We keep getting asked by school and college booster clubs for a folding stadium seat: a soft seat with a backrest, no legs, that a fan carries in, sets on a bare bleacher plank and sits on for three hours. Plan on 60,000 a year. The planks out there are 25 to 70 mm thick and 254 to 356 mm deep, and you can reach the front edge and the underside. One numbered place is 457 mm wide and nothing may stick out of it. Front to back, keep it under 480 mm in every position.

It has to take a 140 kg person who also leans back with 350 N at the middle of the backrest. Nothing may bend for good, and the seat mustn't slide off backward or go over. The sitter shouldn't feel the plank. The back should reach at least 350 mm above the plank, give a few degrees under a hard lean and come back by itself. Folded, I want it no thicker than 125 mm and under 4.5 kg, with something to carry it by, and it mustn't flop open on the way. Setting it up and folding it take no tools and no more than 30 N by hand. It will get rained on and left in the sun, and it mustn't scratch the planks. Clubs print their logo on the back, so leave a clear flat area of 250 by 200 mm there.

We're a tube furniture shop with a sewing room. Our presses take strip up to 4 mm thick, and any moulds have to be plain two-part ones without sliding cores.

# The design

## What the plank and the sitter ask

A 140 kg sitter weighs 1,373 N; I size the seat for 1,560 N. The lean of 350 N becomes 400 N, 265 mm above the plank. On a plank 254 mm deep that tips the chair about the plank's rear edge. Whatever holds the front down, 244 mm ahead of that edge, then sees 400 x 265 / 244 = 434 N with no help from the sitter's weight. I use 490 N.

## A soft seat that doesn't hold rain

A plywood board with 40 mm of foam would come to about the height I need, but foam stays wet after rain. I stretch PVC-backed 600 denier polyester over a frame instead. It wraps two raised side tubes, a front rod and a low rear tube. Its four flaps are drawn together underneath by elastic cord, six loops across and two along. Each loop is fitted 75% stretched and pulls about 115 N. Its braid locks 13 mm further on, which limits the sag.

The frame is S355 steel, powder coated. Aluminium would be lighter, but common welded grades yield near 100 MPa beside the weld, and I estimate 205 MPa in these sections at 1,560 N.

Two 22 x 1.5 mm square rails lie on rubber skids. The 19 x 1.2 mm seat tubes stand over them on bent strip supports. If half the load reaches the side tubes and the cloth leaves them at 18 degrees, each is pulled inward by 390 / tan 18 = 1,200 N. So the supports stand with their 20 mm width across the chair. The same pull tries to roll the rails inward. The front rod, a 16 mm square cross bar and the 16 mm round rear tube hold them.

## A hinge inside a 457 mm place

The uprights stand 408 mm apart, in line with the rails. Each turns between two 4 mm cheeks lapped on the rail's sides. With washer and bolt head, the outside is 21.9 mm from the upright's centre, so the chair is 452 mm wide.

An M6 bolt clamps the cheeks on a 26 mm steel sleeve, and the upright turns on that sleeve in two flanged acetal bushes. Under each flange a disc spring presses it on the cheek with up to 540 N. Four flanges at 7 mm mean radius and a friction of 0.15 give 4 x 540 x 0.15 x 7 = 2.3 N m. The back's own weight asks for about 1 N m, so it stays where it is put.

The pivots are 95 mm above the plank. The folded uprights, in their cloth, then lie just on the covered seat tubes.

The back canvas has no top bar, which would press on the sitter's shoulders. The price is that it pulls the uprights inward: with 38 mm of sag, 400 x 386 / (8 x 38) = 508 N each. At the pivot holes that bends the upright to about 260 MPa, and the lean itself adds about 50. The tail below the pivot bears on the outer cheek, which spares the bushes. A 22 x 8 mm handle bar between the inner cheeks is the strut that keeps the hinges apart. It bows 22 mm back, clear of the sitter, and carries a polypropylene grip.

## A back that gives, then stops

A torsion spring at each hinge would need about 24 N m, which means 6 mm wire. The 22 mm upright fills the hinge, and only 5 mm of width is left over the whole chair. I use the tail instead. A polyurethane block in it meets a stop plate 42 mm below the pivot. It stands 4.1 mm out of the tail, and at about 140 N/mm it gives 570 N. After 6 degrees the tail's front wall lands flat on the plate and carries the rest.

## Catching planks from 25 to 70 mm

A strap round the plank is slow to thread. A fixed hook deep enough for 70 mm would make the folded seat over 190 mm thick. So an 8 mm rod hook swivels in the cross bar: it lies under the seat, 2.4 mm above the soles, and swings down in front of the plank. A drag spring holds it where it is set.

One leg for all planks would leave 46.5 mm of slack under a 25 mm one, and the chair would tip by 11 degrees. A spur welded to the shank takes planks up to 44.5 mm, with a throat of 46 mm. The leg below it takes the rest, with 71.5 mm. At 490 N on the leg, 25 mm from the shank's axis, the rod bends to 490 x 25 / 50.3 = 244 MPa.

Powder alone on that steel would scratch the plank's front edge and underside. Shank, spur and leg are therefore dipped in soft PVC, 1 mm thick. Like the powder it isn't drawn, but the steel stands 1 mm further off, so both throats are clear sizes inside the coat.

## Making 60,000 a year

- Tubes and rods are sawn from stock and drilled in jigs; the uprights get one shallow bend and the handle bar four.
- Supports, cheeks and stop plates are stamped from 4 mm strip, the presses' limit, with inner bend radii of 4 mm.
- The hook is bent on a wire bender with one radius. After welding and powder coating it is primed and dipped in PVC, leg first, to just short of its stem.
- Grip halves and block springs are injection moulded and the skids compression moulded, all with a straight pull, except that the spring's 5.8 mm barb must be stripped out past its 4.8 mm neck.
- The cloth is die-cut flat, then hemmed and sewn.
- Fasteners, bushes, disc springs, plugs, grommets, cord and webbing are bought.

Most holes that take fittings after coating are oversize for the powder.

## Putting it together

The cross members are welded to the rails, then supports, stop plates, seat tubes, cheeks and handle bar. The cheeks are welded 0.5 mm wider than the sleeve, so that the upright can enter. After coating come the hook, plugs, skids and grip. The seat cloth is wrapped on, and its cords are threaded and crimped. Each upright is filled on the bench with its block spring, plugs, disc springs, bushes and sleeve, pushed between its cheeks and bolted to 8 N m. The back canvas slides on last, and two screws hold it.

## Check against the brief

- **Width 457 mm:** met, 452 over the bolt heads.
- **Depth 480 mm:** met only while the chair sits level; 404 at rest, 419 folded, 436 at full lean, and about 465 there where the loaded cloth sags rearward. Tipped 6 degrees by the play at the hook, it takes 465 cos 6 + 400 sin 6 = 504, a miss until the hand screw takes up that play.
- **Back height 350 mm:** met, 408 at the middle.
- **Folded thickness 125 mm:** met, 113 at the uprights' tails; taller skids may take the other 12.
- **Mass 4.5 kg:** met, at most 3.9, which leaves 0.6 for the taller skids and the hand screw.
- **140 kg with a 350 N lean:** met by calculation, to be tested. The handle bar's rivet holes reach an estimated 310 MPa at 1,560 and 400 N, against a yield of 355. The uprights reach about the same, and would begin to yield at some 460 N on the back. Fatigue at these holes and at the welds, under repeated leaning, has still to be worked out.
- **Give and return:** to be tested. With friction I expect about 4 degrees at 350 N. The full 6 would take about 520 N, so the hard stop comes in only after the uprights begin to yield.
- **Planks, sliding and tipping:** met for fit; holding not met yet, and to be tested. The hook takes all of them and stops the chair from going over or sliding backward. Two throats can't suit every thickness, though. The chair tips 4.8 degrees on a 25 mm plank before the hook bears, and about 6 on one just over 46 mm. A hand screw with a soft pad must take up that play under the plank. Its thread and its reach past the spur, the leg's bending under it, and room for it in the throats and the folded seat have to be worked out. Only the rubber resists sliding forward.
- **Not feeling the plank:** not met yet for a 140 kg sitter, and to be tested over three hours. The narrow rear tongue may come within 8 mm of the plank under 1,000 N, and the cords hang lower than the cloth. Taller skids must lift cords and clips clear at 1,373 N, by a height still to be worked out; the folded thickness leaves 12 mm for it, and the hook must grow as much.
- **30 N by hand, no tools:** no tools needed. I expect about 11 N for the back and 6 N for the hook; these and the hand screw are to be tested.
- **Carrying and staying folded:** it has a grip; whether the hinge friction keeps it shut is to be tested. The disc springs' rims overhang the 22 mm tube, so their force is uncertain; half of it would still hold the back.
- **Rain and sun:** the steel is coated, and rails, cross bar and rear tube drain. The tail rubs the coat inside the outer cheek under a lean. Wear there and the ageing of the cord are to be tested, as are the cloth and the PVC coat in sunlight. The grip needs a UV-stabilised polypropylene, which isn't specified yet.
- **No scratches:** not met yet, and to be tested. Unloaded, the plank's top touches only rubber, but under a heavy sitter the cords' steel clips may come down on it. The taller skids must keep them off. The front edge and underside meet only the hook's soft PVC; whether a plank's edge cuts through that in use is to be tested.
- **Print area 250 x 200 mm:** met, 290 x 267 between seams and hems.
- **Presses and moulds:** met for the presses, with 4 mm strip against a limit of 4, and for the two-part moulds of grip and skids. Whether the spring's barb strips out of such a mould unharmed is to be tried; if not, the barb must shrink.
- **60,000 a year:** not shown yet; the hours for welding, sewing and threading cords must be worked out against the shop's.

## Slack at the hook, sag over the plank

The model that follows doesn't have the hand screw or the taller skids yet, nor the larger hook and deeper throats that these call for. Both hold up its release: without them a fan may be tipped backward, feel the plank or scratch it.

design.py (build123d, millimetres) builds the pieces and their assembly, and ends with product, the parts list, where each made piece names the folder of its shop programs. Its other words: bodies: what moves as one, the first standing still; joins: how the copies of a body hold; joints: a tree, each at 0 in the pose drawn; holds_by: the pair that keeps a setting, or hand, or load; lifted: off the floor for this move; flexible: thin and springy; stops: copies that meet at the end of a range; springs: their two ends; order: each copy with the way it comes from, and how far; show: about six seconds of the product at work; set: formed after fitting; bends: pressed aside as the other moves; in_place: wound, tied or threaded where it sits; carries: the load of its use; yearly: how many are made in a year; spec: the ratings, loads, sizes and flows of such a product. Part 1 of 2:

FILE: design.py
"""Folding stadium seat: welded steel frame, canvas seat on elastic cord, sprung folding back, swivel hook."""
from itertools import pairwise
from math import asin, atan2, cos, degrees, radians, sin, tan

from build123d import *


# Frame: x across the seat, y from the rails' front ends to the rear
TUBE, TUBE_R = 22, 2  # square tube of rails and uprights
RAIL_WALL, WALL = 1.5, 1.2  # walls of rails and rear tube, and of the other tubes
RAIL_X, DEPTH = 204, 365
SKID_W, SKID_H, SKID_L = 20, 10, 348
SKID_RIVETS, BLIND_D, BLIND_HOLE, BLIND_HEAD = (-150, -50, 50, 150), 4.8, 5.1, 14  # large-flange blind rivets; the holes allow for the coat
SPACER_D, SPACER_L, SKID_HOLE = 7, 3.5, 6.7  # each rivet sets on a spacer, which limits the rubber's squeeze
SKID_FLOOR, SKID_RECESS, SKID_CORE, SKID_CORE_PITCH = 4, 15, (10, 35), 40  # rivet recesses and coring
DRAIN_D, RAIL_DRAIN, CROSS_DRAIN = 4, 163, 150
PLUG_HEAD = 2
PLUG_L, PLUG_WALL, FIN_T, FIN_PITCH, FIN_H, FIN_GRIP = 7, 1.5, 0.6, 2, 1.3, 0.1  # the plugs' finned shank
ROD_D, ROD_Y = 10, 9
REAR_D, REAR_Y, REAR_Z = 16, 300, 20  # the rear tube lies low, and behind the sitter's bones
CROSS_W, CROSS_R, CROSS_Y = 16, 1.5, 92  # square tube, section
SEAT_D, SEAT_L, SEAT_Y, SEAT_Z = 19, 282, 155, 68.5
STRIP, STRIP_R, CORNER_R = 4, 4, 2  # thickness, inner bend radius and corners of the stamped pieces
SUPPORT_W, SUPPORT_H, SUPPORT_FOOT, SUPPORT_YS = 20, 30, 15, (57, 250)
RAIL_Z, RAIL_TOP = SKID_H + TUBE / 2, SKID_H + TUBE
RAIL_L, SPAN = DEPTH - 2 * PLUG_HEAD, 2 * RAIL_X - TUBE
ROD_L, ROD_Z = 2 * RAIL_X, RAIL_TOP + ROD_D / 2

# Hinge: the bolt clamps the cheeks on a sleeve, and the upright turns on that in two bushes; a disc spring, shut in under
# each bush's flange, presses that flange on the cheek and gives the friction
PIVOT_Y, PIVOT_Z, BOLT_D, BOLT_L, PIVOT_HOLE = 360, 95, 6, 45, 6.6
WASHER_D, WASHER_BORE, WASHER_T = 18, 6.4, 1.6
SLEEVE_D, SLEEVE_L = 10, 26  # the cheeks are welded 0.5 wider, and drawn in by the nut
BUSH_D, BUSH_L, BUSH_HOLE, BUSH_FLANGE, BUSH_FLANGE_T = 12, 9, 12.4, 18, 1  # the hole allows for the coat, and lets the upright tilt until its tail bears
DISC_D, DISC_BORE, DISC_T = 25, 12.2, 0.7  # 1.6 high when free; up to 540 N as fitted, for 2 to 3 N m of friction in all
JOGGLE = (SLEEVE_L - TUBE) / 2
DISC_H = JOGGLE - BUSH_FLANGE_T
CHEEK_W, CHEEK_L, CHEEK_LEAN, KNEES = 25, 80, 9, (49, 61)  # the joggle closes in on the upright's tail, which bears on it when the back canvas pulls inward
CHEEK_OUT = SLEEVE_L / 2 + STRIP

# Handle
HANDLE_H, HANDLE_T, HANDLE_DROP, HANDLE_SET = 22, 8, 32, 5.5  # the bar is the strut between the hinges, which both canvases pull inward
BOW, BOW_XS, BOW_R = 22, (80, 138), 20  # the handle bar bows back, clear of the sitter
GRIP_L, GRIP_WALL, GRIP_LIP, RIVET_PITCH, RIVET_D = 96, 3, 1.5, 62, 5
HANDLE_L, RIVET_HOLE, RIVET_GRIP = 2 * (RAIL_X - CHEEK_OUT), RIVET_D + 0.5, HANDLE_T + 2 * GRIP_WALL

# Back: heights from the pivot, or along the upright from its bend; STOP_TOP is from the floor, and STOP_KNEE from the plate's foot
TAIL, BEND_UP, BEND_R, RECLINE, UPRIGHT_L = 56, 26, 110, 6.5, 274.5
GIVE, FOLD = 6, 96.5  # degrees of sprung travel and of folding
STOP_TOP, STOP_KNEE, STOP_GAP = 59, 16, 0.2
SPRING_DROP, SPRING_D, SPRING_TIP, NOSE_R, SPRING_BORE, SPRING_FLOOR = 42, 13, 12, 2.5, 4, 4  # a polyurethane spring in each tail
STEM_D, STEM_HOLE, BARB_D, BARB_L, NOSE_HOLE = 4.8, 5, 5.8, 2, 14  # its stem snaps into the rear wall; the front hole lets it bulge
NOSE = (TUBE / 2 - NOSE_R + (SPRING_DROP - SPRING_TIP / 2 + NOSE_R) * sin(radians(GIVE))) / cos(radians(GIVE)) + NOSE_R
SPRING_L = NOSE + TUBE / 2 - WALL

# Canvas
CLOTH, BINDING, TAPE, HEM, STITCH_GAP = 1, 10, 0.8, 7, 0.2
BACK_LOW, BACK_HIGH, SEAM_X, SEAM_R = 8, 289, 165, 5
SEAM_LAP, TAB_LAP, TAB_RELIEFS = 20, 8, ((12, 4), (1.5, 1.5))  # seam allowances of the pockets' sides and tops
BACK_SCREW_UP, SCREW_D, SCREW_HOLE, CLOTH_HOLE, FLANGE_T = 30, 4, 4.3, 6.5, 1
NUT_D, NUT_HOLE, NUT_HEAD, NUT_L = 6, 6.2, 7, 9  # flush rivet nuts for those screws; the hole allows for the coat
ROOF_RISE, ROOF_PITCH, ROOF_R = 9, 25, 2  # the gables that close the pockets
FRONT_HALF, SIDE_YS = 172, (76, 238)
CUT_FROM_Y, CUT_TO_X, CUT_SWEEP_R, CUT_R, REAR_SWEEP_R = 28, 194, 60, 12, 40  # the corner cut-outs
# The seat's saddle is blended from flat and singly curved panels, so that it unrolls
BROW, HEEL = (60, 41, 35), (248, 32, 20)  # y, z and radius of the curves down to the front rod and to the rear tube
DISH, DISH_R, REAR_HALF = 18, 40, 100
FLAP_LS, FLAP_HEADINGS = (115, 181, 128), (1, 184.5, 173)  # front, side and rear flap under the seat
FLAP_HEM, WEB_W, WEB_T, WEB_LS = 36, 30, 2, (140, 178)  # each flap's end is hemmed over webbing
EYELET_D, EYELET_BORE, EYELET_RIM, EYELET_T = 9, 8, 17.5, 0.6  # size 1 grommets
CORD_D, CORD_LAP, CRIMP_L, CRIMP_T = 5, 26, 16, 0.6  # 6 mm elastic cord, as it thins when stretched
CROSS_CORDS, LONG_CORDS = range(97, 218, 24), (-70, 70)
HEM_T, HEM_X = WEB_T + 2 * CLOTH, SEAM_X - 2

# Hook: it swivels about an axis along y, through the cross bar
PLANKS, PLANK_PLAY = (44.5, 70), 1.5  # bleacher planks: the spur goes under those to 1 3/4 in, and the leg under those to 2 3/4 in
HOOK_D, HOOK_R, HOOK_Y, HOOK_SAG = 8, 14, 52, 9.5
HOOK_LEG, SPUR_L, HOOK_STEM, HOOK_CHAMFER, PIN_D, PIN_L = 55, 20, 59, 0.8, 2.5, 14
HOOK_HOLE, HOOK_WASHER_T = 8.5, 1.6  # the hole allows for both coats
HOOK_COAT = 1  # soft PVC on shank, spur and leg; it isn't drawn, but the throats allow for it, and it ends the swivel half a degree sooner
DRAG_D, DRAG_WIRE, DRAG_COILS, DRAG_L, DRAG_PRELOAD = 14, 2.2, 3, 14, 5  # the spring whose drag keeps the hook where it is set
PIN_AT = CROSS_Y + CROSS_W / 2 + 2 * HOOK_WASHER_T + PIN_D / 2 - HOOK_Y
HOOK_Z = RAIL_TOP - CROSS_W / 2
SPUR_DROP, HOOK_DROP = (HOOK_Z + plank + PLANK_PLAY + HOOK_COAT + HOOK_D / 2 for plank in PLANKS)
HOOK_REST = degrees(asin((CROSS_W + HOOK_D) / 2 / HOOK_DROP))
SWIVEL = (HOOK_REST - HOOK_SAG, 180 - HOOK_REST - HOOK_SAG)

ON_BASE, ON_TOP = (Align.CENTER, Align.CENTER, Align.MIN), (Align.CENTER, Align.CENTER, Align.MAX)


def tangent(a, b, lift=0):
    """The straight run from round a to round b, lifted to its left. A round is (u, v, radius), positive if passed clockwise."""
    way = atan2(b[1] - a[1], b[0] - a[0]) - asin((a[2] - b[2]) / Vector(b[0] - a[0], b[1] - a[1]).length)
    return [Vector(u, v) + Vector(-sin(way), cos(way)) * (r + lift) for u, v, r in (a, b)]


def band(rounds, near, far, part=slice(None)):
    """The section of a cloth that runs over the rounds; part picks some of its runs and wraps."""
    sides = []
    for lift in (near, far):
        runs = [tangent(a, b, lift) for a, b in pairwise(rounds)]
        edges = [Edge.make_line(*runs[0])]
        for (a, b), (c, d) in pairwise(runs):
            edges += [Edge.make_tangent_arc(b, b - a, c), Edge.make_line(c, d)]
        sides.append(edges[part])
    ends = [Edge.make_line(sides[0][k] @ at, sides[1][k] @ at) for k, at in ((0, 0), (-1, 1))]
    face = Face(Wire(sides[0] + sides[1] + ends))
    return face if face.normal_at().Z > 0 else -face


def run_plane(view, a, b):
    """The plane of the run from round a to round b, drawn in view: x along the run, z to the cloth's outside."""
    start, end, out = (view.from_local_coords(p) for p in (*tangent(a, b), tangent(a, b, 1)[0]))
    return Plane(start, x_dir=end - start, z_dir=out - start)


def flap_end(round_, heading, length):
    """The fold and the edge of the hem on a flap that leaves the underside of a round at that heading."""
    way = Vector(1, 0).rotate(Axis.Z, heading)
    up = way.rotate(Axis.Z, 90 if way.X > 0 else -90)
    fold = Vector(round_[:2]) + way * length + up * (WEB_T / 2 - round_[2])
    edge = fold - way * FLAP_HEM + up * WEB_T / 2
    return [(fold.X, fold.Y, WEB_T / 2), (edge.X, edge.Y, 0)]


# The seat's inner face along the chair (y, z) and across it (x, z)
FRONT_ROD, SIDE_TUBE, REAR_TUBE = (ROD_Y, ROD_Z, ROD_D / 2), (RAIL_X, SEAT_Z, SEAT_D / 2), (REAR_Y, REAR_Z, REAR_D / 2)
FRONT_END, SIDE_END, REAR_END = map(flap_end, (FRONT_ROD, SIDE_TUBE, REAR_TUBE), FLAP_HEADINGS, FLAP_LS)
ALONG = [*FRONT_END[::-1], FRONT_ROD, BROW, HEEL, REAR_TUBE, *REAR_END]
ACROSS = [(0, SEAT_Z - RAIL_X * tan(radians(DISH)), SEAT_D / 2), SIDE_TUBE, *SIDE_END]
SEAT_MIDDLE, SEAT_SIDE = run_plane(Plane.YZ, BROW, HEEL), run_plane(Plane.XZ, *ACROSS[:2])

# The middle of each hem, x along its flap and z downward, and the grommets in it
MID_HEM, MID_Y = CLOTH - HEM_T / 2, sum(SIDE_YS) / 2
FRONT_HEM = run_plane(Plane.YZ, FRONT_END[0], FRONT_ROD).location * Pos(FLAP_HEM / 2, 0, MID_HEM)
REAR_HEM = run_plane(Plane.YZ, REAR_TUBE, REAR_END[0]).location * Pos(FLAP_LS[2] - FLAP_HEM / 2, 0, MID_HEM)
RIGHT_HEM = Pos(0, MID_Y, 0) * run_plane(Plane.XZ, SIDE_TUBE, SIDE_END[0]).location * Pos(FLAP_LS[1] - FLAP_HEM / 2, 0, MID_HEM)
LEFT_HEM = Pos(0, 2 * MID_Y, 0) * Rot(0, 0, 180) * RIGHT_HEM
CROSS_ROW = [y - MID_Y for y in CROSS_CORDS]
RIGHT_EYELETS, LEFT_EYELETS = ([Pos(0, y, 0) * hem for y in CROSS_ROW] for hem in (RIGHT_HEM, LEFT_HEM))
FRONT_EYELETS, REAR_EYELETS = ([Pos(x, 0, 0) * hem for x in LONG_CORDS] for hem in (FRONT_HEM, REAR_HEM))

# The right-hand pocket of the back (x, y): from the lap behind the seam, round the upright and on to the middle
CORE = TUBE / 2 - TUBE_R
POCKET = [(SEAM_X - SEAM_LAP, STITCH_GAP, 0), (SEAM_X, SEAM_R + STITCH_GAP, -SEAM_R),
          *[(RAIL_X + i * CORE, j * CORE, TUBE_R) for i, j in ((-1, 1), (1, 1), (1, -1), (-1, -1))], (SEAM_X, -SEAM_R, -SEAM_R), (0, 0, 0)]
UPPER = Pos(0, 0, BEND_UP) * Rot(-RECLINE, 0, 0)
ROOF = Pos(SEAM_X, 0, BACK_HIGH) * Rot(0, ROOF_RISE, 0)
EAVES = [(x, BACK_HIGH - (x - SEAM_X) * tan(radians(ROOF_RISE)) - (TUBE / 2 + 2 * CLOTH) * tan(radians(ROOF_PITCH))) for x in (RAIL_X - TUBE / 2, RAIL_X + CORE)]
REAR_SLOPE, FRONT_SLOPE = (Plane(ROOF * Pos(0, 0, -ROOF_R) * Rot(way * ROOF_PITCH, 0, 0) * Pos(0, 0, ROOF_R)) for way in (-1, 1))


def square_tube(wall, size=TUBE, radius=TUBE_R):
    with BuildSketch() as section:
        RectangleRounded(size, size, radius)
        RectangleRounded(size - 2 * wall, size - 2 * wall, radius - wall, mode=Mode.SUBTRACT)
    return section.sketch


def make_ring(outer, bore, height):
    with BuildPart() as ring:
        with BuildSketch():
            Circle(outer / 2)
            Circle(bore / 2, mode=Mode.SUBTRACT)
        extrude(amount=height)
    return ring.part


def make_rail():
    with BuildPart() as rail:
        with BuildSketch(Plane.XZ):
            add(square_tube(RAIL_WALL))
        extrude(amount=RAIL_L / 2, both=True)
        with Locations([(0, y, 0) for y in SKID_RIVETS]):
            Cylinder(BLIND_HOLE / 2, TUBE, align=ON_TOP, mode=Mode.SUBTRACT)
        with Locations((0, RAIL_DRAIN)):
            Cylinder(DRAIN_D / 2, TUBE, align=ON_TOP, mode=Mode.SUBTRACT)
    return rail.part


def make_front_rod():
    with BuildPart() as rod:
        Cylinder(ROD_D / 2, ROD_L)
    return rod.part


def make_rear_tube():
    """It holds the rails against the twist that the seat gives them; its hole vents it for welding, and drains it."""
    with BuildPart() as tube:
        with BuildSketch(Plane.YZ):
            Circle(REAR_D / 2)
            Circle(REAR_D / 2 - RAIL_WALL, mode=Mode.SUBTRACT)
        extrude(amount=SPAN / 2, both=True)
        with Locations((CROSS_DRAIN, 0)):
            Cylinder(DRAIN_D / 2, REAR_D, align=ON_TOP, mode=Mode.SUBTRACT)
    return tube.part


def make_seat_tube():
    return make_ring(SEAT_D, SEAT_D - 2 * WALL, SEAT_L)


def make_cross_bar():
    """The hook's stem turns in its front and rear walls."""
    with BuildPart() as bar:
        with BuildSketch(Plane.YZ):
            add(square_tube(WALL, CROSS_W, CROSS_R))
        extrude(amount=SPAN / 2, both=True)
        Cylinder(HOOK_HOLE / 2, 2 * CROSS_W, rotation=(90, 0, 0), mode=Mode.SUBTRACT)
        with Locations((CROSS_DRAIN, 0)):
            Cylinder(DRAIN_D / 2, CROSS_W, align=ON_TOP, mode=Mode.SUBTRACT)
    return bar.part


HANDLE_PATH = [(s * x, 0, z) for s in (-1, 1) for x, z in ((BOW_XS[0], 0), (BOW_XS[1], BOW), (HANDLE_L / 2, BOW))[::s]]


def make_handle_bar():
    with BuildPart() as bar:
        with BuildLine():
            FilletPolyline(HANDLE_PATH, radius=BOW_R)
        with BuildSketch(Plane(HANDLE_PATH[0], x_dir=(0, 1, 0), z_dir=(1, 0, 0))):
            Rectangle(HANDLE_H, HANDLE_T)
        sweep()
        with GridLocations(RIVET_PITCH, 0, 2, 1):
            Hole(RIVET_HOLE / 2)
    return bar.part


def make_support():
    """An angle whose foot lies on the rail; the seat tube is welded into its saddle."""
    with BuildPart() as support:
        with BuildSketch(Plane.YZ):
            add(band([(0, SUPPORT_H, 0), (-STRIP_R, STRIP + STRIP_R, STRIP_R), (-SUPPORT_FOOT, STRIP, 0)], 0, STRIP))
        extrude(amount=SUPPORT_W / 2, both=True)
        fillet(support.edges().filter_by(Axis.Z).group_by(Axis.Y)[0], CORNER_R)
        with BuildSketch(Plane.XZ), Locations((0, SEAT_Z - RAIL_TOP)):
            Circle(SEAT_D / 2)
        extrude(amount=STRIP, both=True, mode=Mode.SUBTRACT)
    return support.part


CHEEK_PATH = [(JOGGLE, CHEEK_W / 2, 0), (JOGGLE - STRIP_R, -KNEES[0], STRIP_R), (STRIP + STRIP_R, -KNEES[1], -STRIP - STRIP_R), (0, -CHEEK_L, 0)]


def make_cheek():
    """Lapped on the rail's side, and joggled out to leave room for a bush's flange and a disc spring."""
    with BuildPart() as cheek:
        with BuildSketch(Plane.XZ):
            add(band(CHEEK_PATH, 0, STRIP))
        extrude(amount=CHEEK_W, both=True)
        with BuildSketch(Plane.YZ) as outline:
            Rectangle(CHEEK_W, CHEEK_L, align=(Align.CENTER, Align.MAX))
            fillet(outline.vertices().group_by(Axis.Y)[0], CORNER_R)
            Circle(CHEEK_W / 2)
            Circle(PIVOT_HOLE / 2, mode=Mode.SUBTRACT)
        extrude(amount=JOGGLE + STRIP, mode=Mode.INTERSECT)
    return cheek.part


# The stop plate leans so that the upright's tail lies flat on it at the end of the sprung travel
STOP_FOOT = (PIVOT_Z - RAIL_TOP + TUBE / 2 * sin(radians(GIVE))) / cos(radians(GIVE))
STOP_H, STOP_HALF = STOP_TOP - RAIL_TOP, TUBE / 2 + JOGGLE - STOP_GAP
STOP_OUTLINE = [(s * x, z) for s in (1, -1) for x, z in ((TUBE / 2 - 1.1, 0), (STOP_HALF, STOP_KNEE), (STOP_HALF, STOP_H))[::s]]


def make_stop_plate():
    with BuildPart() as plate:
        with BuildSketch() as outline:
            Polygon(*STOP_OUTLINE, align=None)
            fillet(outline.vertices(), CORNER_R)
        extrude(amount=STRIP)
    return plate.part


def make_upright():
    with BuildPart() as upright:
        with BuildLine():
            FilletPolyline((0, 0, -TAIL), (0, 0, BEND_UP), (UPPER * Pos(0, 0, UPRIGHT_L)).position, radius=BEND_R)
        with BuildSketch(Plane.XY.offset(-TAIL)):
            add(square_tube(WALL))
        sweep()
        Cylinder(BUSH_HOLE / 2, 2 * TUBE, rotation=(0, 90, 0), mode=Mode.SUBTRACT)
        with Locations(Pos(0, 0, -SPRING_DROP) * Rot(90, 0, 0)):
            Cylinder(NOSE_HOLE / 2, TUBE, align=ON_BASE, mode=Mode.SUBTRACT)
            Cylinder(STEM_HOLE / 2, TUBE, align=ON_TOP, mode=Mode.SUBTRACT)
        with Locations(UPPER * Pos(0, TUBE / 2, BACK_SCREW_UP) * Rot(-90, 0, 0)):
            CounterSinkHole(NUT_HOLE / 2, NUT_HEAD / 2, TUBE / 2, 90)
    return upright.part


def make_spring():
    """It stands on the tail's rear wall, and its nose bears on the stop plate. In 90 Shore A it gives about 140 N a mm, and
    is squeezed by a sixth when the tail lands on the plate, at some 280 N on the middle of the back, friction aside."""
    neck = -WALL - 0.2
    with BuildPart() as spring:
        with BuildSketch(Plane.XZ) as section:
            Polygon((0, neck - BARB_L), (STEM_D / 2 - 0.4, neck - BARB_L), (BARB_D / 2, neck - 0.5), (BARB_D / 2, neck), (STEM_D / 2, neck),
                    (STEM_D / 2, 0), (SPRING_D / 2, 0), (SPRING_TIP / 2, SPRING_L), (SPRING_BORE / 2 + 0.2, SPRING_L),
                    (SPRING_BORE / 2 - 0.2, SPRING_FLOOR), (0, SPRING_FLOOR), align=None)
            fillet(section.vertices().group_by(Axis.Y)[-1].sort_by(Axis.X)[-1], NOSE_R)
        revolve(axis=Axis.Z)
    return spring.part


def make_drag_spring():
    return make_ring(DRAG_D, DRAG_D - 2 * DRAG_WIRE, DRAG_L)


def make_hook():
    """Stem, shank, and the leg that reaches under a thick plank."""
    with BuildPart() as hook:
        with BuildLine():
            FilletPolyline((0, HOOK_STEM), (0, 0), (HOOK_DROP, 0), (HOOK_DROP, HOOK_LEG), radius=HOOK_R)
        with BuildSketch(Plane.XZ.offset(-HOOK_STEM)):
            Circle(HOOK_D / 2)
        sweep()
        chamfer(hook.edges().filter_by(GeomType.CIRCLE).filter_by(lambda e: e.arc_center.Y > HOOK_LEG - 1), HOOK_CHAMFER)
        with Locations((0, PIN_AT)):
            Hole(PIN_D / 2)
    return hook.part


def make_hook_spur():
    """A step on the hook's shank: it goes under a thin plank, and a thick one stops against its end."""
    with BuildPart() as spur:
        Cylinder(HOOK_D / 2, SPUR_L, align=ON_BASE)
    return spur.part


def make_skid():
    with BuildPart() as skid:
        with BuildSketch():
            RectangleRounded(SKID_W, SKID_L, 1)
        extrude(amount=-SKID_H, taper=1)
        with BuildSketch():
            with Locations([(0, (a + b) / 2) for a, b in pairwise(SKID_RIVETS)]), GridLocations(0, SKID_CORE_PITCH, 1, 2):
                RectangleRounded(*SKID_CORE, 2)
        extrude(amount=-SKID_H / 2, taper=2, mode=Mode.SUBTRACT)
        with Locations([Pos(0, y, -SKID_H) * Rot(180, 0, 0) for y in SKID_RIVETS]):
            CounterBoreHole(SKID_HOLE / 2, SKID_RECESS / 2, SKID_H - SKID_FLOOR)
        with Locations((0, RAIL_DRAIN)):
            Hole(DRAIN_D / 2)
    return skid.part


def make_plug(outline, wall, edge):
    """A head flush with the tube's outline, on a hollow shank with three fins; these are drawn as bent to fit that wall."""
    with BuildPart() as plug:
        with BuildSketch():
            add(outline)
        extrude(amount=PLUG_HEAD)
        fillet(plug.edges().group_by(Axis.Z)[-1], edge)
        with BuildSketch(*[Plane.XY.offset(n * FIN_PITCH - PLUG_L) for n in range(3)]):
            add(offset(outline, FIN_GRIP - wall, mode=Mode.PRIVATE))
        extrude(amount=FIN_T)
        for inset, mode in ((WALL + FIN_H, Mode.ADD), (WALL + FIN_H + PLUG_WALL, Mode.SUBTRACT)):
            with BuildSketch():
                add(offset(outline, -inset, mode=Mode.PRIVATE))
            extrude(amount=-PLUG_L, mode=mode)
    return plug.part


GRIP_H, GRIP_RIM = HANDLE_H + 1 + 2 * GRIP_LIP, 0.3 - HANDLE_T / 2  # the halves' lips stay apart, so that both seat on the bar
LIP_DRAFT = 3  # inside the lips

def grip_channel():
    """The section of the room for the bar, between a grip half's lips."""
    with BuildSketch() as section:
        Trapezoid(GRIP_H - 2 * GRIP_LIP + 2 * HANDLE_T * tan(radians(LIP_DRAFT)), HANDLE_T, 90 - LIP_DRAFT, align=(Align.CENTER, Align.MAX))
        fillet(section.vertices().group_by(Axis.Y)[-1], 0.5)
    return section.sketch


def make_grip():
    """One half: it lies on the bar's face, and its lips cover the bar's edges."""
    with BuildPart() as grip:
        with BuildSketch(Plane.XY.offset(GRIP_RIM)):
            RectangleRounded(GRIP_L, GRIP_H, 1)
        extrude(amount=GRIP_WALL - GRIP_RIM, taper=1)
        fillet(grip.edges().group_by(Axis.Z)[-1], 0.8)
        with BuildSketch(Plane.YZ):
            add(grip_channel())
        extrude(amount=GRIP_L, both=True, mode=Mode.SUBTRACT)
        with GridLocations(RIVET_PITCH, 0, 2, 1):
            Hole(RIVET_HOLE / 2)
    return grip.part

def seat_plan():
    """The seat from above: a cross with four corner cut-outs, drawn on past the tubes."""
    past, (front, rear) = 4 * BINDING, SIDE_YS
    half = [(FRONT_HALF, -past), (FRONT_HALF, CUT_FROM_Y), (CUT_TO_X, front), (RAIL_X + past, front), (RAIL_X + past, rear),
            (REAR_HALF, rear), (REAR_HALF, REAR_Y + past)]
    radii = [0, CUT_SWEEP_R, CUT_R, 0, 0, REAR_SWEEP_R, 0]
    with BuildSketch() as plan:
        with BuildLine():
            FilletPolyline(*half, *[(-x, y) for x, y in half[::-1]], radius=radii + radii[::-1], close=True)
        make_face()
    return plan.sketch


def seat_half(grow=0):
    """The right half of the seat's cloth with its hemmed flaps, grown by so much outside and at its cut edges, and by less inside, where it bears."""
    near, far, (front, rear) = -grow / 4, CLOTH + grow, SIDE_YS
    valley = SEAT_MIDDLE.offset(DISH_R).intersect(SEAT_SIDE.offset(DISH_R))
    valley = valley if valley.direction.Y < 0 else valley.reverse()
    inner, outer = (Plane(valley.position, x_dir=valley.direction, z_dir=valley.direction.cross(p.z_dir)) for p in (SEAT_MIDDLE, SEAT_SIDE))
    with BuildPart() as along:
        with BuildSketch(Plane.YZ):
            add(band(ALONG, near, far, slice(3, 7)))
        extrude(amount=RAIL_X)
        split(bisect_by=inner)
        with BuildSketch(Plane.YZ):
            add(band(ALONG, near, far, slice(7, 10)))
        extrude(amount=RAIL_X)
    with BuildPart() as cloth:
        with BuildSketch(Plane.XZ):
            add(band(ACROSS, near, far, slice(2)))
        extrude(amount=-REAR_Y)
        split(bisect_by=outer, keep=Keep.BOTTOM)
        with BuildSketch(inner), Locations((0, (near + far) / 2 - DISH_R)):
            Rectangle(4 * DEPTH, far - near)
        revolve(axis=valley, revolution_arc=SEAT_MIDDLE.z_dir.get_angle(SEAT_SIDE.z_dir))
        split(bisect_by=Plane.XZ.offset(-HEEL[0] - HEEL[2]))
        add(along.part)
        with BuildSketch():
            add(offset(seat_plan(), grow, mode=Mode.PRIVATE) if grow else seat_plan())
        extrude(amount=PIVOT_Z, mode=Mode.INTERSECT)
        for view, rounds, flap, width in ((Plane.YZ, ALONG, slice(3), FRONT_HALF + grow), (Plane.YZ, ALONG, slice(-3, None), REAR_HALF + grow),
                                          (Plane.XZ.offset(-rear - grow), ACROSS, slice(2, None), rear - front + 2 * grow)):
            with BuildSketch(view):
                add(band(rounds, near, far, flap))
            extrude(amount=width)
    return cloth.part


def make_seat_canvas():
    with BuildPart() as canvas:
        add(seat_half())
        mirror(about=Plane.YZ)
        with Locations(FRONT_EYELETS + REAR_EYELETS + RIGHT_EYELETS + LEFT_EYELETS):
            Cylinder(EYELET_D / 2, 2 * HEM_T, mode=Mode.SUBTRACT)
    return canvas.part


def make_bindings():
    """The tapes that are folded round the cut edges of the right-hand cut-outs, front and rear."""
    with BuildPart() as tapes:
        add(seat_half(TAPE))
        with BuildSketch():
            add(offset(seat_plan(), -BINDING, mode=Mode.PRIVATE))
        extrude(amount=PIVOT_Z, mode=Mode.SUBTRACT)
        add(seat_half(), mode=Mode.SUBTRACT)
    return tapes.solids().sort_by(Axis.Y)


def make_webbing(length, row):
    with BuildPart() as webbing:
        Box(WEB_W, length, WEB_T)
        with Locations([(0, y) for y in row]):
            Hole(EYELET_D / 2)
    return webbing.part


def roof(near, far):
    """The gable that closes a pocket; its ridge falls from the seam to the upright."""
    eave = -TUBE * tan(radians(ROOF_PITCH))
    with BuildPart() as gable:
        with BuildSketch(Plane.YZ):
            add(band([(y, z - ROOF_R, ROOF_R) for y, z in ((-TUBE, eave), (0, 0), (TUBE, eave))], near, far))
        extrude(amount=3 * TUBE, both=True)
    return ROOF * gable.part


def pocket_tab(wall, slope, start, end):
    """A seam allowance: the top of one of the pocket's walls, turned in under the gable between two points of the wall."""
    fold = wall.offset(-CLOTH).intersect(slope.offset(-CLOTH))
    start, end = (fold.intersect(Plane(p, z_dir=wall.x_dir)) for p in (start, end))
    turn = wall.z_dir.get_angle(slope.z_dir)
    edge = Vector(CLOTH, TAB_LAP).rotate(Axis.Z, turn)
    with BuildPart() as tab:
        with BuildSketch(Plane(start, x_dir=wall.z_dir, z_dir=end - start)):
            add(band([(CLOTH, -TAB_LAP, 0), (0, 0, -CLOTH), (edge.X, edge.Y, 0)], 0, -CLOTH))
        extrude(amount=(end - start).length)
        split(bisect_by=Plane(slope.origin, z_dir=slope.y_dir * slope.origin.Y))
    return tab.part


def make_back_canvas():
    """One cloth: each end goes round an upright, and is lapped and sewn on behind. The panel between the pockets is hemmed."""
    with BuildPart() as canvas:
        with BuildSketch(Plane.XY.offset(BACK_LOW)):
            add(band(POCKET, 0, CLOTH))
        extrude(amount=BACK_HIGH - BACK_LOW)
        add(roof(CLOTH, TUBE), mode=Mode.SUBTRACT)
        with BuildSketch(Plane.XZ):
            Polygon((HEM_X, BACK_HIGH), *EAVES, (EAVES[-1][0], BACK_HIGH), align=None)
        extrude(amount=TUBE, both=True, mode=Mode.SUBTRACT)
        slant, flat = TAB_RELIEFS
        for n, slope, (before, after) in ((1, REAR_SLOPE, slant), (2, REAR_SLOPE, flat), (4, FRONT_SLOPE, flat), (5, FRONT_SLOPE, slant[::-1])):
            wall, (start, end) = run_plane(Plane.XY, *POCKET[n:n + 2]), tangent(*POCKET[n:n + 2])
            add(pocket_tab(wall, slope, start + wall.x_dir * before, end - wall.x_dir * after))
        for edge, way in ((BACK_HIGH, 1), (BACK_LOW, -1)):
            with BuildSketch(Plane.YZ), Locations((-CLOTH, 0)):
                add(band([(0, edge - way * HEM, 0), (-CLOTH, edge, -way * CLOTH), (-STITCH_GAP, edge - way * HEM, 0)], 0, -way * CLOTH))
            extrude(amount=HEM_X)
        with Locations(Pos(RAIL_X, 0, BACK_SCREW_UP) * Rot(90, 0, 0)):
            Cylinder(CLOTH_HOLE / 2, TUBE, align=ON_TOP, mode=Mode.SUBTRACT)
        mirror(about=Plane.YZ)
    return canvas.part


def make_pocket_top():
    """It is sewn through the four allowances that are turned in under it."""
    shoulder, end, eave = RAIL_X - TUBE / 2 - SEAM_X + 1, RAIL_X + TUBE / 2 - SEAM_X + 2, TUBE / 2 + CLOTH
    with BuildPart() as top:
        with BuildSketch(REAR_SLOPE) as outline:
            Polygon((4, -3), (end, -3), (end, eave), (shoulder, eave), (4, 2), align=None)
            fillet(outline.vertices().group_by(Axis.Y)[-1], 3)
        extrude(amount=3 * CLOTH, both=True)
        add(roof(CLOTH, 2 * CLOTH), mode=Mode.INTERSECT)
        split(bisect_by=Plane.ZX)
        mirror(about=Plane.XZ)
    return top.part


def make_eyelet():
    with BuildPart() as eyelet:
        with Locations([(0, 0, way * (HEM_T + EYELET_T) / 2) for way in (1, -1)]):
            Cylinder(EYELET_RIM / 2, EYELET_T)
        Cylinder(EYELET_D / 2, HEM_T)
        Hole(EYELET_BORE / 2)
    return eyelet.part


LOOP_H = HEM_T + 2 * EYELET_T + CORD_D + 0.6
LAP = Pos(0, CORD_D / 2 - 0.1, -LOOP_H / 2) * Rot(0, 90, 0)  # where a loop's two ends lie side by side, under the seat


def loop(a, b):
    """The middle of a loop from grommet a to grommet b, with x along it, and the span between them."""
    run = b.position - a.position
    return Plane(a.position + run / 2, x_dir=run, z_dir=run.cross(Vector(0, 0, 1)).cross(run)).location, run.length


def make_cord(span):
    """A loop of elastic cord through two grommets; it is drawn stretched, as fitted."""
    end = (span - EYELET_BORE + CORD_D) / 2
    with BuildPart() as cord:
        with BuildLine() as path:
            FilletPolyline(*[(i * end, 0, j * LOOP_H / 2) for i, j in ((1, 1), (-1, 1), (-1, -1), (1, -1))], radius=CORD_D * 2 / 3, close=True)
        with BuildSketch(Plane(path.wire() ^ 0)):
            Circle(CORD_D / 2)
        sweep()
        with Locations(LAP * Pos(0, CORD_D / 2 - 0.1)):
            Cylinder(CORD_D / 2, CORD_LAP)
    return cord.part


def make_crimp():
    with BuildPart() as crimp:
        with BuildSketch():
            SlotCenterToCenter(CORD_D - 0.2, CORD_D + 2 * CRIMP_T, rotation=90)
            SlotCenterToCenter(CORD_D - 0.2, CORD_D - 0.2, rotation=90, mode=Mode.SUBTRACT)
        extrude(amount=CRIMP_L / 2, both=True)
    return crimp.part


def make_bush():
    with BuildPart() as bush:
        Cylinder(BUSH_FLANGE / 2, BUSH_FLANGE_T, align=ON_BASE)
        Cylinder(BUSH_D / 2, BUSH_L, align=ON_TOP)
        Hole(SLEEVE_D / 2 + 0.05)
    return bush.part


def make_disc_spring():
    """As fitted on the bush: its rim stands on the upright's side, and its inner edge bears under the bush's flange."""
    with BuildPart() as disc:
        with BuildSketch(Plane.XZ):
            Polygon((DISC_BORE / 2, DISC_H - DISC_T), (DISC_D / 2, 0), (DISC_D / 2, DISC_T), (DISC_BORE / 2, DISC_H), align=None)
        revolve(axis=Axis.Z)
    return disc.part


def make_screw(d, length, head_d, head_h):
    with BuildPart() as screw:
        Cylinder(head_d / 2, head_h, align=ON_BASE)
        fillet(screw.edges().sort_by(Axis.Z)[-1], head_h * 0.8)
        Cylinder(d / 2, length, align=ON_TOP)
    return screw.part


def make_bolt(head_d=10.5, head_h=3.3, key=4):
    with BuildPart() as bolt:
        add(make_screw(BOLT_D, BOLT_L, head_d, head_h))
        with BuildSketch(Plane.XY.offset(head_h)):
            RegularPolygon(key / 2, 6, major_radius=False)
        extrude(amount=-key / 2, mode=Mode.SUBTRACT)
    return bolt.part


def make_locknut(flats=10, hexagon=5.2, height=7):
    with BuildPart() as nut:
        with BuildSketch():
            RegularPolygon(flats / 2, 6, major_radius=False)
        extrude(amount=hexagon)
        Cylinder(flats * 0.45, height, align=ON_BASE)
        Hole(BOLT_D / 2)
    return nut.part


def make_rivet(head_d=8.8, head_h=3):
    with BuildPart() as rivet:
        with Locations((0, 0, -RIVET_GRIP / 2)):
            Cylinder(head_d / 2, RIVET_GRIP + 2 * head_h)
            fillet(rivet.edges().filter_by(GeomType.CIRCLE), head_h - 0.1)
            Cylinder(RIVET_D, RIVET_GRIP, mode=Mode.SUBTRACT)
            Cylinder(RIVET_D / 2, RIVET_GRIP)
        with Locations((0, 0, head_h)):
            Hole(RIVET_D * 0.3, head_h)
    return rivet.part


def make_blind_rivet(head_h=1.8, bulb_d=6.5, bulb_h=3.5):
    grip = SPACER_L + RAIL_WALL
    with BuildPart() as rivet:
        add(make_screw(BLIND_D, grip, BLIND_HEAD, head_h))
        with Locations((0, 0, -grip)):
            Cylinder(bulb_d / 2, bulb_h, align=ON_TOP)
        Cylinder(BLIND_D * 0.3, 2 * head_h, mode=Mode.SUBTRACT)
    return rivet.part


def make_rivet_nut(bulb_d=8, bulb_h=1.5):
    """As set: it has swelled to fill its hole."""
    with BuildPart() as nut:
        Cylinder(NUT_D / 2, NUT_L, align=ON_TOP)
        Cylinder(NUT_HOLE / 2, WALL, align=ON_TOP)
        Cone(NUT_HOLE / 2, NUT_HEAD / 2, (NUT_HEAD - NUT_HOLE) / 2, align=ON_TOP)
        with Locations((0, 0, -WALL)):
            Cylinder(bulb_d / 2, bulb_h, align=ON_TOP)
        CounterBoreHole(SCREW_D / 2, SCREW_HOLE / 2, WALL + bulb_h + 1)
    return nut.part


def make_shoulder_washer(flange_d=11):
    """Its shoulder passes through the canvas, so that the screw tightens on the rivet nut."""
    with BuildPart() as washer:
        Cylinder(flange_d / 2, FLANGE_T, align=ON_BASE)
        Cylinder(NUT_D / 2, CLOTH, align=ON_TOP)
        Hole(SCREW_HOLE / 2)
    return washer.part


# Places
SIDES = (RAIL_X, -RAIL_X)
TO_RIGHT, TO_LEFT, TO_FRONT, TO_REAR, TO_FLOOR = Rot(0, 90, 0), Rot(0, -90, 0), Rot(90, 0, 0), Rot(-90, 0, 0), Rot(180, 0, 0)
PIVOT = Pos(0, PIVOT_Y, PIVOT_Z)
PIVOTS = [Pos(x, 0, 0) * PIVOT for x in SIDES]
OUTWARD = [p * turn for p, turn in zip(PIVOTS, (TO_RIGHT, TO_LEFT))]
INWARD = [p * turn for p, turn in zip(PIVOTS, (TO_LEFT, TO_RIGHT))]
HANDLE = PIVOT * Rot(-CHEEK_LEAN, 0, 0) * Pos(0, BOW - HANDLE_SET, -HANDLE_DROP) * TO_FRONT
SPRINGS = [p * Pos(0, TUBE / 2 - WALL, -SPRING_DROP) * TO_FRONT for p in PIVOTS]
BACK_SCREWS = [p * UPPER * Pos(0, TUBE / 2, BACK_SCREW_UP) * TO_REAR for p in PIVOTS]
SKID_SPOTS = [Pos(x, DEPTH / 2 + y, SKID_H) * TO_FLOOR for x in SIDES for y in SKID_RIVETS]
HOOK = Pos(0, HOOK_Y, HOOK_Z) * Rot(0, HOOK_SAG, 0)
BAR_FACE = Pos(0, CROSS_Y - CROSS_W / 2, HOOK_Z) * TO_REAR
DRAG = BAR_FACE * Pos(0, 0, -HOOK_WASHER_T - DRAG_L)
CROSS_LOOPS, LONG_LOOPS = list(map(loop, RIGHT_EYELETS, LEFT_EYELETS)), list(map(loop, FRONT_EYELETS, REAR_EYELETS))

if __name__ == "__main__":
    rail, seat_tube, support, cheek, stop_plate = make_rail(), make_seat_tube(), make_support(), make_cheek(), make_stop_plate()
    upright, spring, skid, grip, pocket_top = make_upright(), make_spring(), make_skid(), make_grip(), make_pocket_top()
    square_plug, top_plug = (make_plug(RectangleRounded(TUBE, TUBE, TUBE_R), wall, 1) for wall in (RAIL_WALL, WALL))
    round_plug = make_plug(Circle(SEAT_D / 2), WALL, 1.5)
    (front_binding, rear_binding), eyelet, crimp = make_bindings(), make_eyelet(), make_crimp()
    cross_cord, long_cord = make_cord(CROSS_LOOPS[0][1]), make_cord(LONG_LOOPS[0][1])
    side_webbing, end_webbing = map(make_webbing, WEB_LS, (CROSS_ROW, LONG_CORDS))
    bolt, nut, washer = make_bolt(), make_locknut(), make_ring(WASHER_D, WASHER_BORE, WASHER_T)
    sleeve, bush, disc_spring = make_ring(SLEEVE_D, WASHER_BORE, SLEEVE_L), make_bush(), make_disc_spring()
    rivet, skid_rivet, skid_spacer = make_rivet(), make_blind_rivet(), make_ring(SPACER_D, BLIND_HOLE, SPACER_L)
    rivet_nut, shoulder_washer, back_screw = make_rivet_nut(), make_shoulder_washer(), make_screw(SCREW_D, 12, 8, 3.1)
    hook_washer = make_ring(16, 8.4, HOOK_WASHER_T)
    assembly = Compound(children=[
        *[Pos(x, DEPTH / 2, RAIL_Z) * rail for x in SIDES],  # Rail
        Pos(0, ROD_Y, ROD_Z) * TO_RIGHT * make_front_rod(),  # Front rod-1
        Pos(0, REAR_Y, REAR_Z) * make_rear_tube(),  # Rear tube-1
        Pos(0, CROSS_Y, HOOK_Z) * make_cross_bar(),  # Cross bar-1
        *[Pos(x, y, RAIL_TOP) * Rot(0, 0, turn) * support for x in SIDES for y, turn in zip(SUPPORT_YS, (0, 180))],  # Support
        *[Pos(x, SEAT_Y - SEAT_L / 2, SEAT_Z) * TO_REAR * seat_tube for x in SIDES],  # Seat tube
        *[p * Rot(-CHEEK_LEAN, 0, 0) * Rot(0, 0, turn) * Pos(TUBE / 2, 0, 0) * cheek for p in PIVOTS for turn in (0, 180)],  # Cheek
        *[p * Rot(-GIVE, 0, 0) * Pos(0, -TUBE / 2, -STOP_FOOT) * TO_FRONT * stop_plate for p in PIVOTS],  # Stop plate
        HANDLE * make_handle_bar(),  # Handle bar-1
        *[HANDLE * Rot(turn, 0, 0) * Pos(0, 0, HANDLE_T / 2) * grip for turn in (0, 180)],  # Grip
        *[HANDLE * Pos(s * RIVET_PITCH / 2, 0, RIVET_GRIP / 2) * rivet for s in (1, -1)],  # Rivet
        *[Pos(x, DEPTH / 2, SKID_H) * skid for x in SIDES],  # Skid
        *[p * skid_spacer for p in SKID_SPOTS],  # Skid spacer
        *[p * Pos(0, 0, SPACER_L) * skid_rivet for p in SKID_SPOTS],  # Skid rivet
        *[Pos(x, DEPTH / 2, RAIL_Z) * way * Pos(0, 0, RAIL_L / 2) * square_plug for x in SIDES for way in (TO_FRONT, TO_REAR)],  # Square plug
        *[p * UPPER * Pos(0, 0, UPRIGHT_L) * top_plug for p in PIVOTS],  # Top plug
        *[p * Pos(0, 0, -TAIL) * TO_FLOOR * top_plug for p in PIVOTS],  # Tail plug
        *[Pos(x, SEAT_Y, SEAT_Z) * way * Pos(0, 0, SEAT_L / 2) * round_plug for x in SIDES for way in (TO_FRONT, TO_REAR)],  # Round plug
        *[p * upright for p in PIVOTS],  # Upright
        *[p * rivet_nut for p in BACK_SCREWS],  # Rivet nut
        *[p * spring for p in SPRINGS],  # Spring
        *[p * Pos(0, 0, -SLEEVE_L / 2) * sleeve for p in OUTWARD],  # Pivot sleeve
        *[p * Pos(0, 0, TUBE / 2 + DISC_H) * bush for p in OUTWARD + INWARD],  # Pivot bush
        *[p * Pos(0, 0, TUBE / 2) * disc_spring for p in OUTWARD + INWARD],  # Disc spring
        *[p * Pos(0, 0, CHEEK_OUT) * washer for p in OUTWARD + INWARD],  # Pivot washer
        *[p * Pos(0, 0, CHEEK_OUT + WASHER_T) * bolt for p in OUTWARD],  # Pivot bolt
        *[p * Pos(0, 0, CHEEK_OUT + WASHER_T) * nut for p in INWARD],  # Pivot nut
        PIVOT * UPPER * make_back_canvas(),  # Back canvas-1
        *[PIVOT * UPPER * Rot(0, 0, turn) * pocket_top for turn in (0, 180)],  # Pocket top
        *[p * Pos(0, 0, CLOTH) * shoulder_washer for p in BACK_SCREWS],  # Shoulder washer
        *[p * Pos(0, 0, CLOTH + FLANGE_T) * back_screw for p in BACK_SCREWS],  # Back screw
        HOOK * make_hook(),  # Hook-1
        HOOK * Pos(SPUR_DROP, HOOK_D / 2) * TO_REAR * make_hook_spur(),  # Hook spur-1
        DRAG * Pos(0, 0, -HOOK_WASHER_T) * hook_washer,  # Hook collar-1
        DRAG * make_drag_spring(),  # Drag spring-1
        *[BAR_FACE * Pos(0, 0, z) * hook_washer for z in (-HOOK_WASHER_T, CROSS_W)],  # Drag washer
        BAR_FACE * Pos(0, 0, CROSS_W + HOOK_WASHER_T) * hook_washer,  # Hook washer-1

        HOOK * Pos(0, PIN_AT, -PIN_L / 2) * make_ring(PIN_D, PIN_D - 1, PIN_L),  # Hook pin-1
        Location() * make_seat_canvas(),  # Seat canvas-1
        Location() * front_binding,  # Front binding right-1
        Location() * front_binding.mirror(Plane.YZ),  # Front binding left-1
        Location() * rear_binding,  # Rear binding right-1
        Location() * rear_binding.mirror(Plane.YZ),  # Rear binding left-1
        *[p * side_webbing for p in (RIGHT_HEM, LEFT_HEM)],  # Side webbing

        *[p * end_webbing for p in (FRONT_HEM, REAR_HEM)],  # End webbing
        *[p * eyelet for p in RIGHT_EYELETS + LEFT_EYELETS + FRONT_EYELETS + REAR_EYELETS],  # Eyelet
        *[p * cross_cord for p, _ in CROSS_LOOPS],  # Cross cord
        *[p * long_cord for p, _ in LONG_LOOPS],  # Long cord
        *[p * LAP * crimp for p, _ in CROSS_LOOPS + LONG_LOOPS],  # Cord crimp
    ])


def copies(name, *numbers):
    return [f"{name}-{n}" for n in numbers]


def made(names, material, finish, **more):
    return {name: {"folder": name.lower().replace(" ", "_"), "material": material, "finish": finish, **more} for name in names}


def put(names, way, travel=60):
    return {"put": names, "from": list(way), "travel": travel}


STEEL, POWDER, CANVAS = "structural steel S355", "black paint", "#565658 fabric"
UP, DOWN, FRONT, REAR, RIGHT, LEFT = (0, 0, 1), (0, 0, -1), (0, -1, 0), (0, 1, 0), (1, 0, 0), (-1, 0, 0)
BACK_UP, BACK_REAR = Plane(UPPER).z_dir, Plane(UPPER).y_dir
BAR_FRONT = Plane(HANDLE).z_dir
BINDINGS = [f"{end} binding {side}-1" for end in ("Front", "Rear") for side in ("right", "left")]
WEBBING = [*copies("Side webbing", 1, 2), *copies("End webbing", 1, 2)]
ROW, RIVETS = len(CROSS_CORDS), len(SKID_RIVETS)
EYELETS = copies("Eyelet", *range(1, 2 * ROW + 5))
CORDS, CRIMPS = [*copies("Cross cord", *range(1, ROW + 1)), *copies("Long cord", 1, 2)], copies("Cord crimp", *range(1, ROW + 3))
HOOK_AT, PIVOT_AT = [0, CROSS_Y, HOOK_Z], [0, PIVOT_Y, PIVOT_Z]
HOOK_PULL = 490  # the most that the back's load asks of the hook, on a plank 254 deep

product = {
    "name": "Folding stadium seat",
    "yearly": 60000,
    "pieces": {
        **made(["Rail", "Front rod", "Rear tube", "Cross bar", "Seat tube", "Handle bar", "Upright"], STEEL, POWDER),
        **made(["Hook", "Hook spur"], STEEL, "black plastic"),  # powder coated, then dipped in soft PVC to just short of the stem
        **made(["Support", "Cheek", "Stop plate"], STEEL, POWDER),  # the cold-forming grade S355MC
        **made(["Spring"], "TPU", "black plastic"),
        **made(["Drag spring"], "spring steel", "zinc steel"),
        **made(["Grip"], "PP", "#2a2a2c plastic"),
        **made(["Skid"], "rubber EPDM", "black rubber"),
        # PVC-backed 600 denier polyester, thinner than drawn; hems and pocket seams get two rows of stitches after folding
        **made(["Seat canvas", "Back canvas", "Pocket top"], "fabric", CANVAS),
        **{name.removesuffix("-1"): {"bought": "polyester binding tape 22 mm, from the roll", "material": "fabric", "finish": "black fabric", "grams": 3}
           for name in BINDINGS},
        **{f"{name} webbing": {"bought": f"polypropylene webbing {WEB_W} mm, {length} long", "material": "fabric", "finish": "black fabric", "grams": 4}
           for name, length in zip(("Side", "End"), WEB_LS)},
        **{f"{name} plug": {"bought": "finned tube insert 22 x 22, for walls of 1 to 2", "material": "LDPE", "finish": "black plastic", "grams": 2, "flexible": True}
           for name in ("Square", "Top", "Tail")},
        "Round plug": {"bought": "finned tube insert 19 round, for walls of 1 to 2", "material": "LDPE", "finish": "black plastic", "grams": 1, "flexible": True},
        "Rivet": {"bought": f"RIVET {RIVET_D}x{RIVET_GRIP}"},  # semi-tubular, and rolled over so as not to split the grip
        "Skid rivet": {"bought": "blind rivet 4.8 x 10 with a large flange of 14", "material": "steel", "finish": "zinc steel", "grams": 2.8, "set": True},
        "Skid spacer": {"bought": "steel spacer 5.1 x 7 x 3.5", "material": "steel", "finish": "zinc steel", "grams": 0.5},
        "Rivet nut": {"bought": "rivet nut M4, knurled, with a flush head", "material": "steel", "finish": "zinc steel", "grams": 1.2, "set": True,
                      "threads": [{"male": False, "d": SCREW_D, "pitch": 0.7, "from": [0, 0, -3.7], "to": [0, 0, -NUT_L]}]},
        "Shoulder washer": {"bought": "nylon shoulder washer M4, 6 x 1 under 11 x 1", "material": "PA6", "finish": "black plastic", "grams": 0.1},
        "Back screw": {"bought": "ISO7045 M4x12"},  # with a locking patch on its thread
        "Pivot bolt": {"bought": f"ISO7380 M{BOLT_D}x{BOLT_L}", "finish": "zinc steel"},  # class 10.9, tightened to 8 N m on the sleeve
        "Pivot nut": {"bought": f"ISO10511 M{BOLT_D}"},
        "Pivot washer": {"bought": "large washer ISO 7093 6.4 x 18 x 1.6, black zinc plated", "material": "steel", "finish": "blackened steel", "grams": 2.8},
        "Pivot sleeve": {"bought": "steel spacer 6.4 x 10 x 26", "material": "steel", "finish": "zinc steel", "grams": 9.5},
        "Pivot bush": {"bought": "flanged plain bush 10 x 12 x 10, flange 18 x 1", "material": "acetal (POM)", "finish": "black plastic", "grams": 0.8},
        "Disc spring": {"bought": "disc spring DIN 2093 C 25 x 12.2 x 0.7", "material": "stainless spring steel 301", "finish": "stainless steel", "grams": 2.1},
        "Hook collar": {"bought": "ISO7089 M8", "finish": POWDER},  # bought unplated, and coated with the hook after welding
        "Drag washer": {"bought": "NYLON M8", "finish": "black plastic"},
        "Hook washer": {"bought": "ISO7089 M8"},
        "Hook pin": {"bought": "spring pin ISO 8752 2.5 x 14", "material": "stainless spring steel 301", "finish": "stainless steel", "grams": 0.3},
        "Eyelet": {"bought": "grommet size 1 with toothed washer", "material": "brass", "finish": "nickel", "grams": 1.3, "set": True},
        # Rubber strands in a polyester braid. As fitted a loop is stretched 75% and pulls 115 N; its braid locks at 100%, 13 mm further
        **{f"{name} cord": {"bought": "elastic cord 6 mm, cut 128 long for a loop of 102", "material": "rubber", "finish": "black rubber", "grams": 3}
           for name in ("Cross", "Long")},
        "Cord crimp": {"bought": "oval crimp clip for two 6 mm elastic cords", "material": "steel", "finish": "zinc steel", "grams": 2, "set": True},
    },
    "bodies": {
        "frame": ["Rail-1"],
        "back": [*[copy for name in ("Upright", "Rivet nut", "Top plug", "Tail plug", "Spring", "Pocket top", "Shoulder washer", "Back screw")
                   for copy in copies(name, 1, 2)], *copies("Disc spring", 1, 2, 3, 4), *copies("Pivot bush", 1, 2, 3, 4), "Back canvas-1"],
        "hook": ["Hook-1", "Hook spur-1", "Hook collar-1", "Drag spring-1", "Hook washer-1", "Hook pin-1"],
    },
    "joins": [
        # MIG fillet welds, made in a fixture before the frame is coated
        *[[piece, rail, "weld"] for piece in ("Front rod-1", "Rear tube-1", "Cross bar-1") for rail in copies("Rail", 1, 2)],
        *[[f"{a}-{n}", f"{b}-{(n + 1) // 2}", "weld"] for n in range(1, 5)
          for a, b in (("Support", "Rail"), ("Support", "Seat tube"), ("Cheek", "Rail"), ("Cheek", "Stop plate"))],
        *[[f"Stop plate-{n}", f"Rail-{n}", "weld"] for n in (1, 2)],
        *[["Handle bar-1", cheek, "weld"] for cheek in copies("Cheek", 2, 3)],
        # TIG welds, made before the hook is coated
        *[[piece, "Hook-1", "weld"] for piece in ("Hook collar-1", "Hook spur-1")],
        # After coating
        *[[f"Rivet nut-{n}", f"Upright-{n}", "crimp"] for n in (1, 2)],
        *[[f"Skid rivet-{n + 1}", f"Rail-{n // RIVETS + 1}", "stake"] for n in range(2 * RIVETS)],
        ["Hook pin-1", "Hook-1", "press"],  # a slit pin, 2.7 across when free and drawn as closed in its hole
        *[[f"Square plug-{n}", f"Rail-{(n + 1) // 2}", "press"] for n in range(1, 5)],
        *[[f"{end} plug-{n}", f"Upright-{n}", "press"] for end in ("Top", "Tail") for n in (1, 2)],
        *[[f"Round plug-{n}", f"Seat tube-{(n + 1) // 2}", "press"] for n in range(1, 5)],
        *[[f"Spring-{n}", f"Upright-{n}", "snap"] for n in (1, 2)],
        *[[top, "Back canvas-1", "sew"] for top in copies("Pocket top", 1, 2)],
        *[[tape, "Seat canvas-1", "sew"] for tape in BINDINGS + WEBBING],
        *[[eyelet, "Seat canvas-1", "crimp"] for eyelet in EYELETS],
        *[[f"Cross cord-{n}", f"Eyelet-{n + k}", "tie"] for n in range(1, ROW + 1) for k in (0, ROW)],
        *[[f"Long cord-{n}", f"Eyelet-{2 * ROW + n + k}", "tie"] for n in (1, 2) for k in (0, 2)],
        *[[crimp, cord, "crimp"] for crimp, cord in zip(CRIMPS, CORDS)],
    ],
    "joints": [
        {"name": "fold", "type": "hinge", "on": "frame", "moves": "back", "at": PIVOT_AT, "axis": RIGHT, "range": [-GIVE, FOLD], "holds_by": ["Pivot bush-1", "Cheek-1"]},
        {"name": "swivel", "type": "hinge", "on": "frame", "moves": "hook", "at": HOOK_AT, "axis": REAR, "range": SWIVEL,
         "holds_by": ["Hook washer-1", "Drag washer-2"], "lifted": True},  # in use the lowered hook hangs over the plank's edge
    ],
    "stops": [
        {"joint": "fold", "at": -GIVE, "between": ["Upright-1", "Stop plate-1"]},
        {"joint": "fold", "at": FOLD, "between": ["Back canvas-1", "Front binding right-1"]},
        *[{"joint": "swivel", "at": at, "between": ["Hook-1", "Cross bar-1"]} for at in SWIVEL],
    ],
    "bends": [[f"Spring-{n}", f"Stop plate-{n}"] for n in (1, 2)],
    "springs": [{"copy": "Drag spring-1", "from": ["hook", DRAG.position], "to": ["frame", (DRAG * Pos(0, 0, DRAG_L)).position]}],
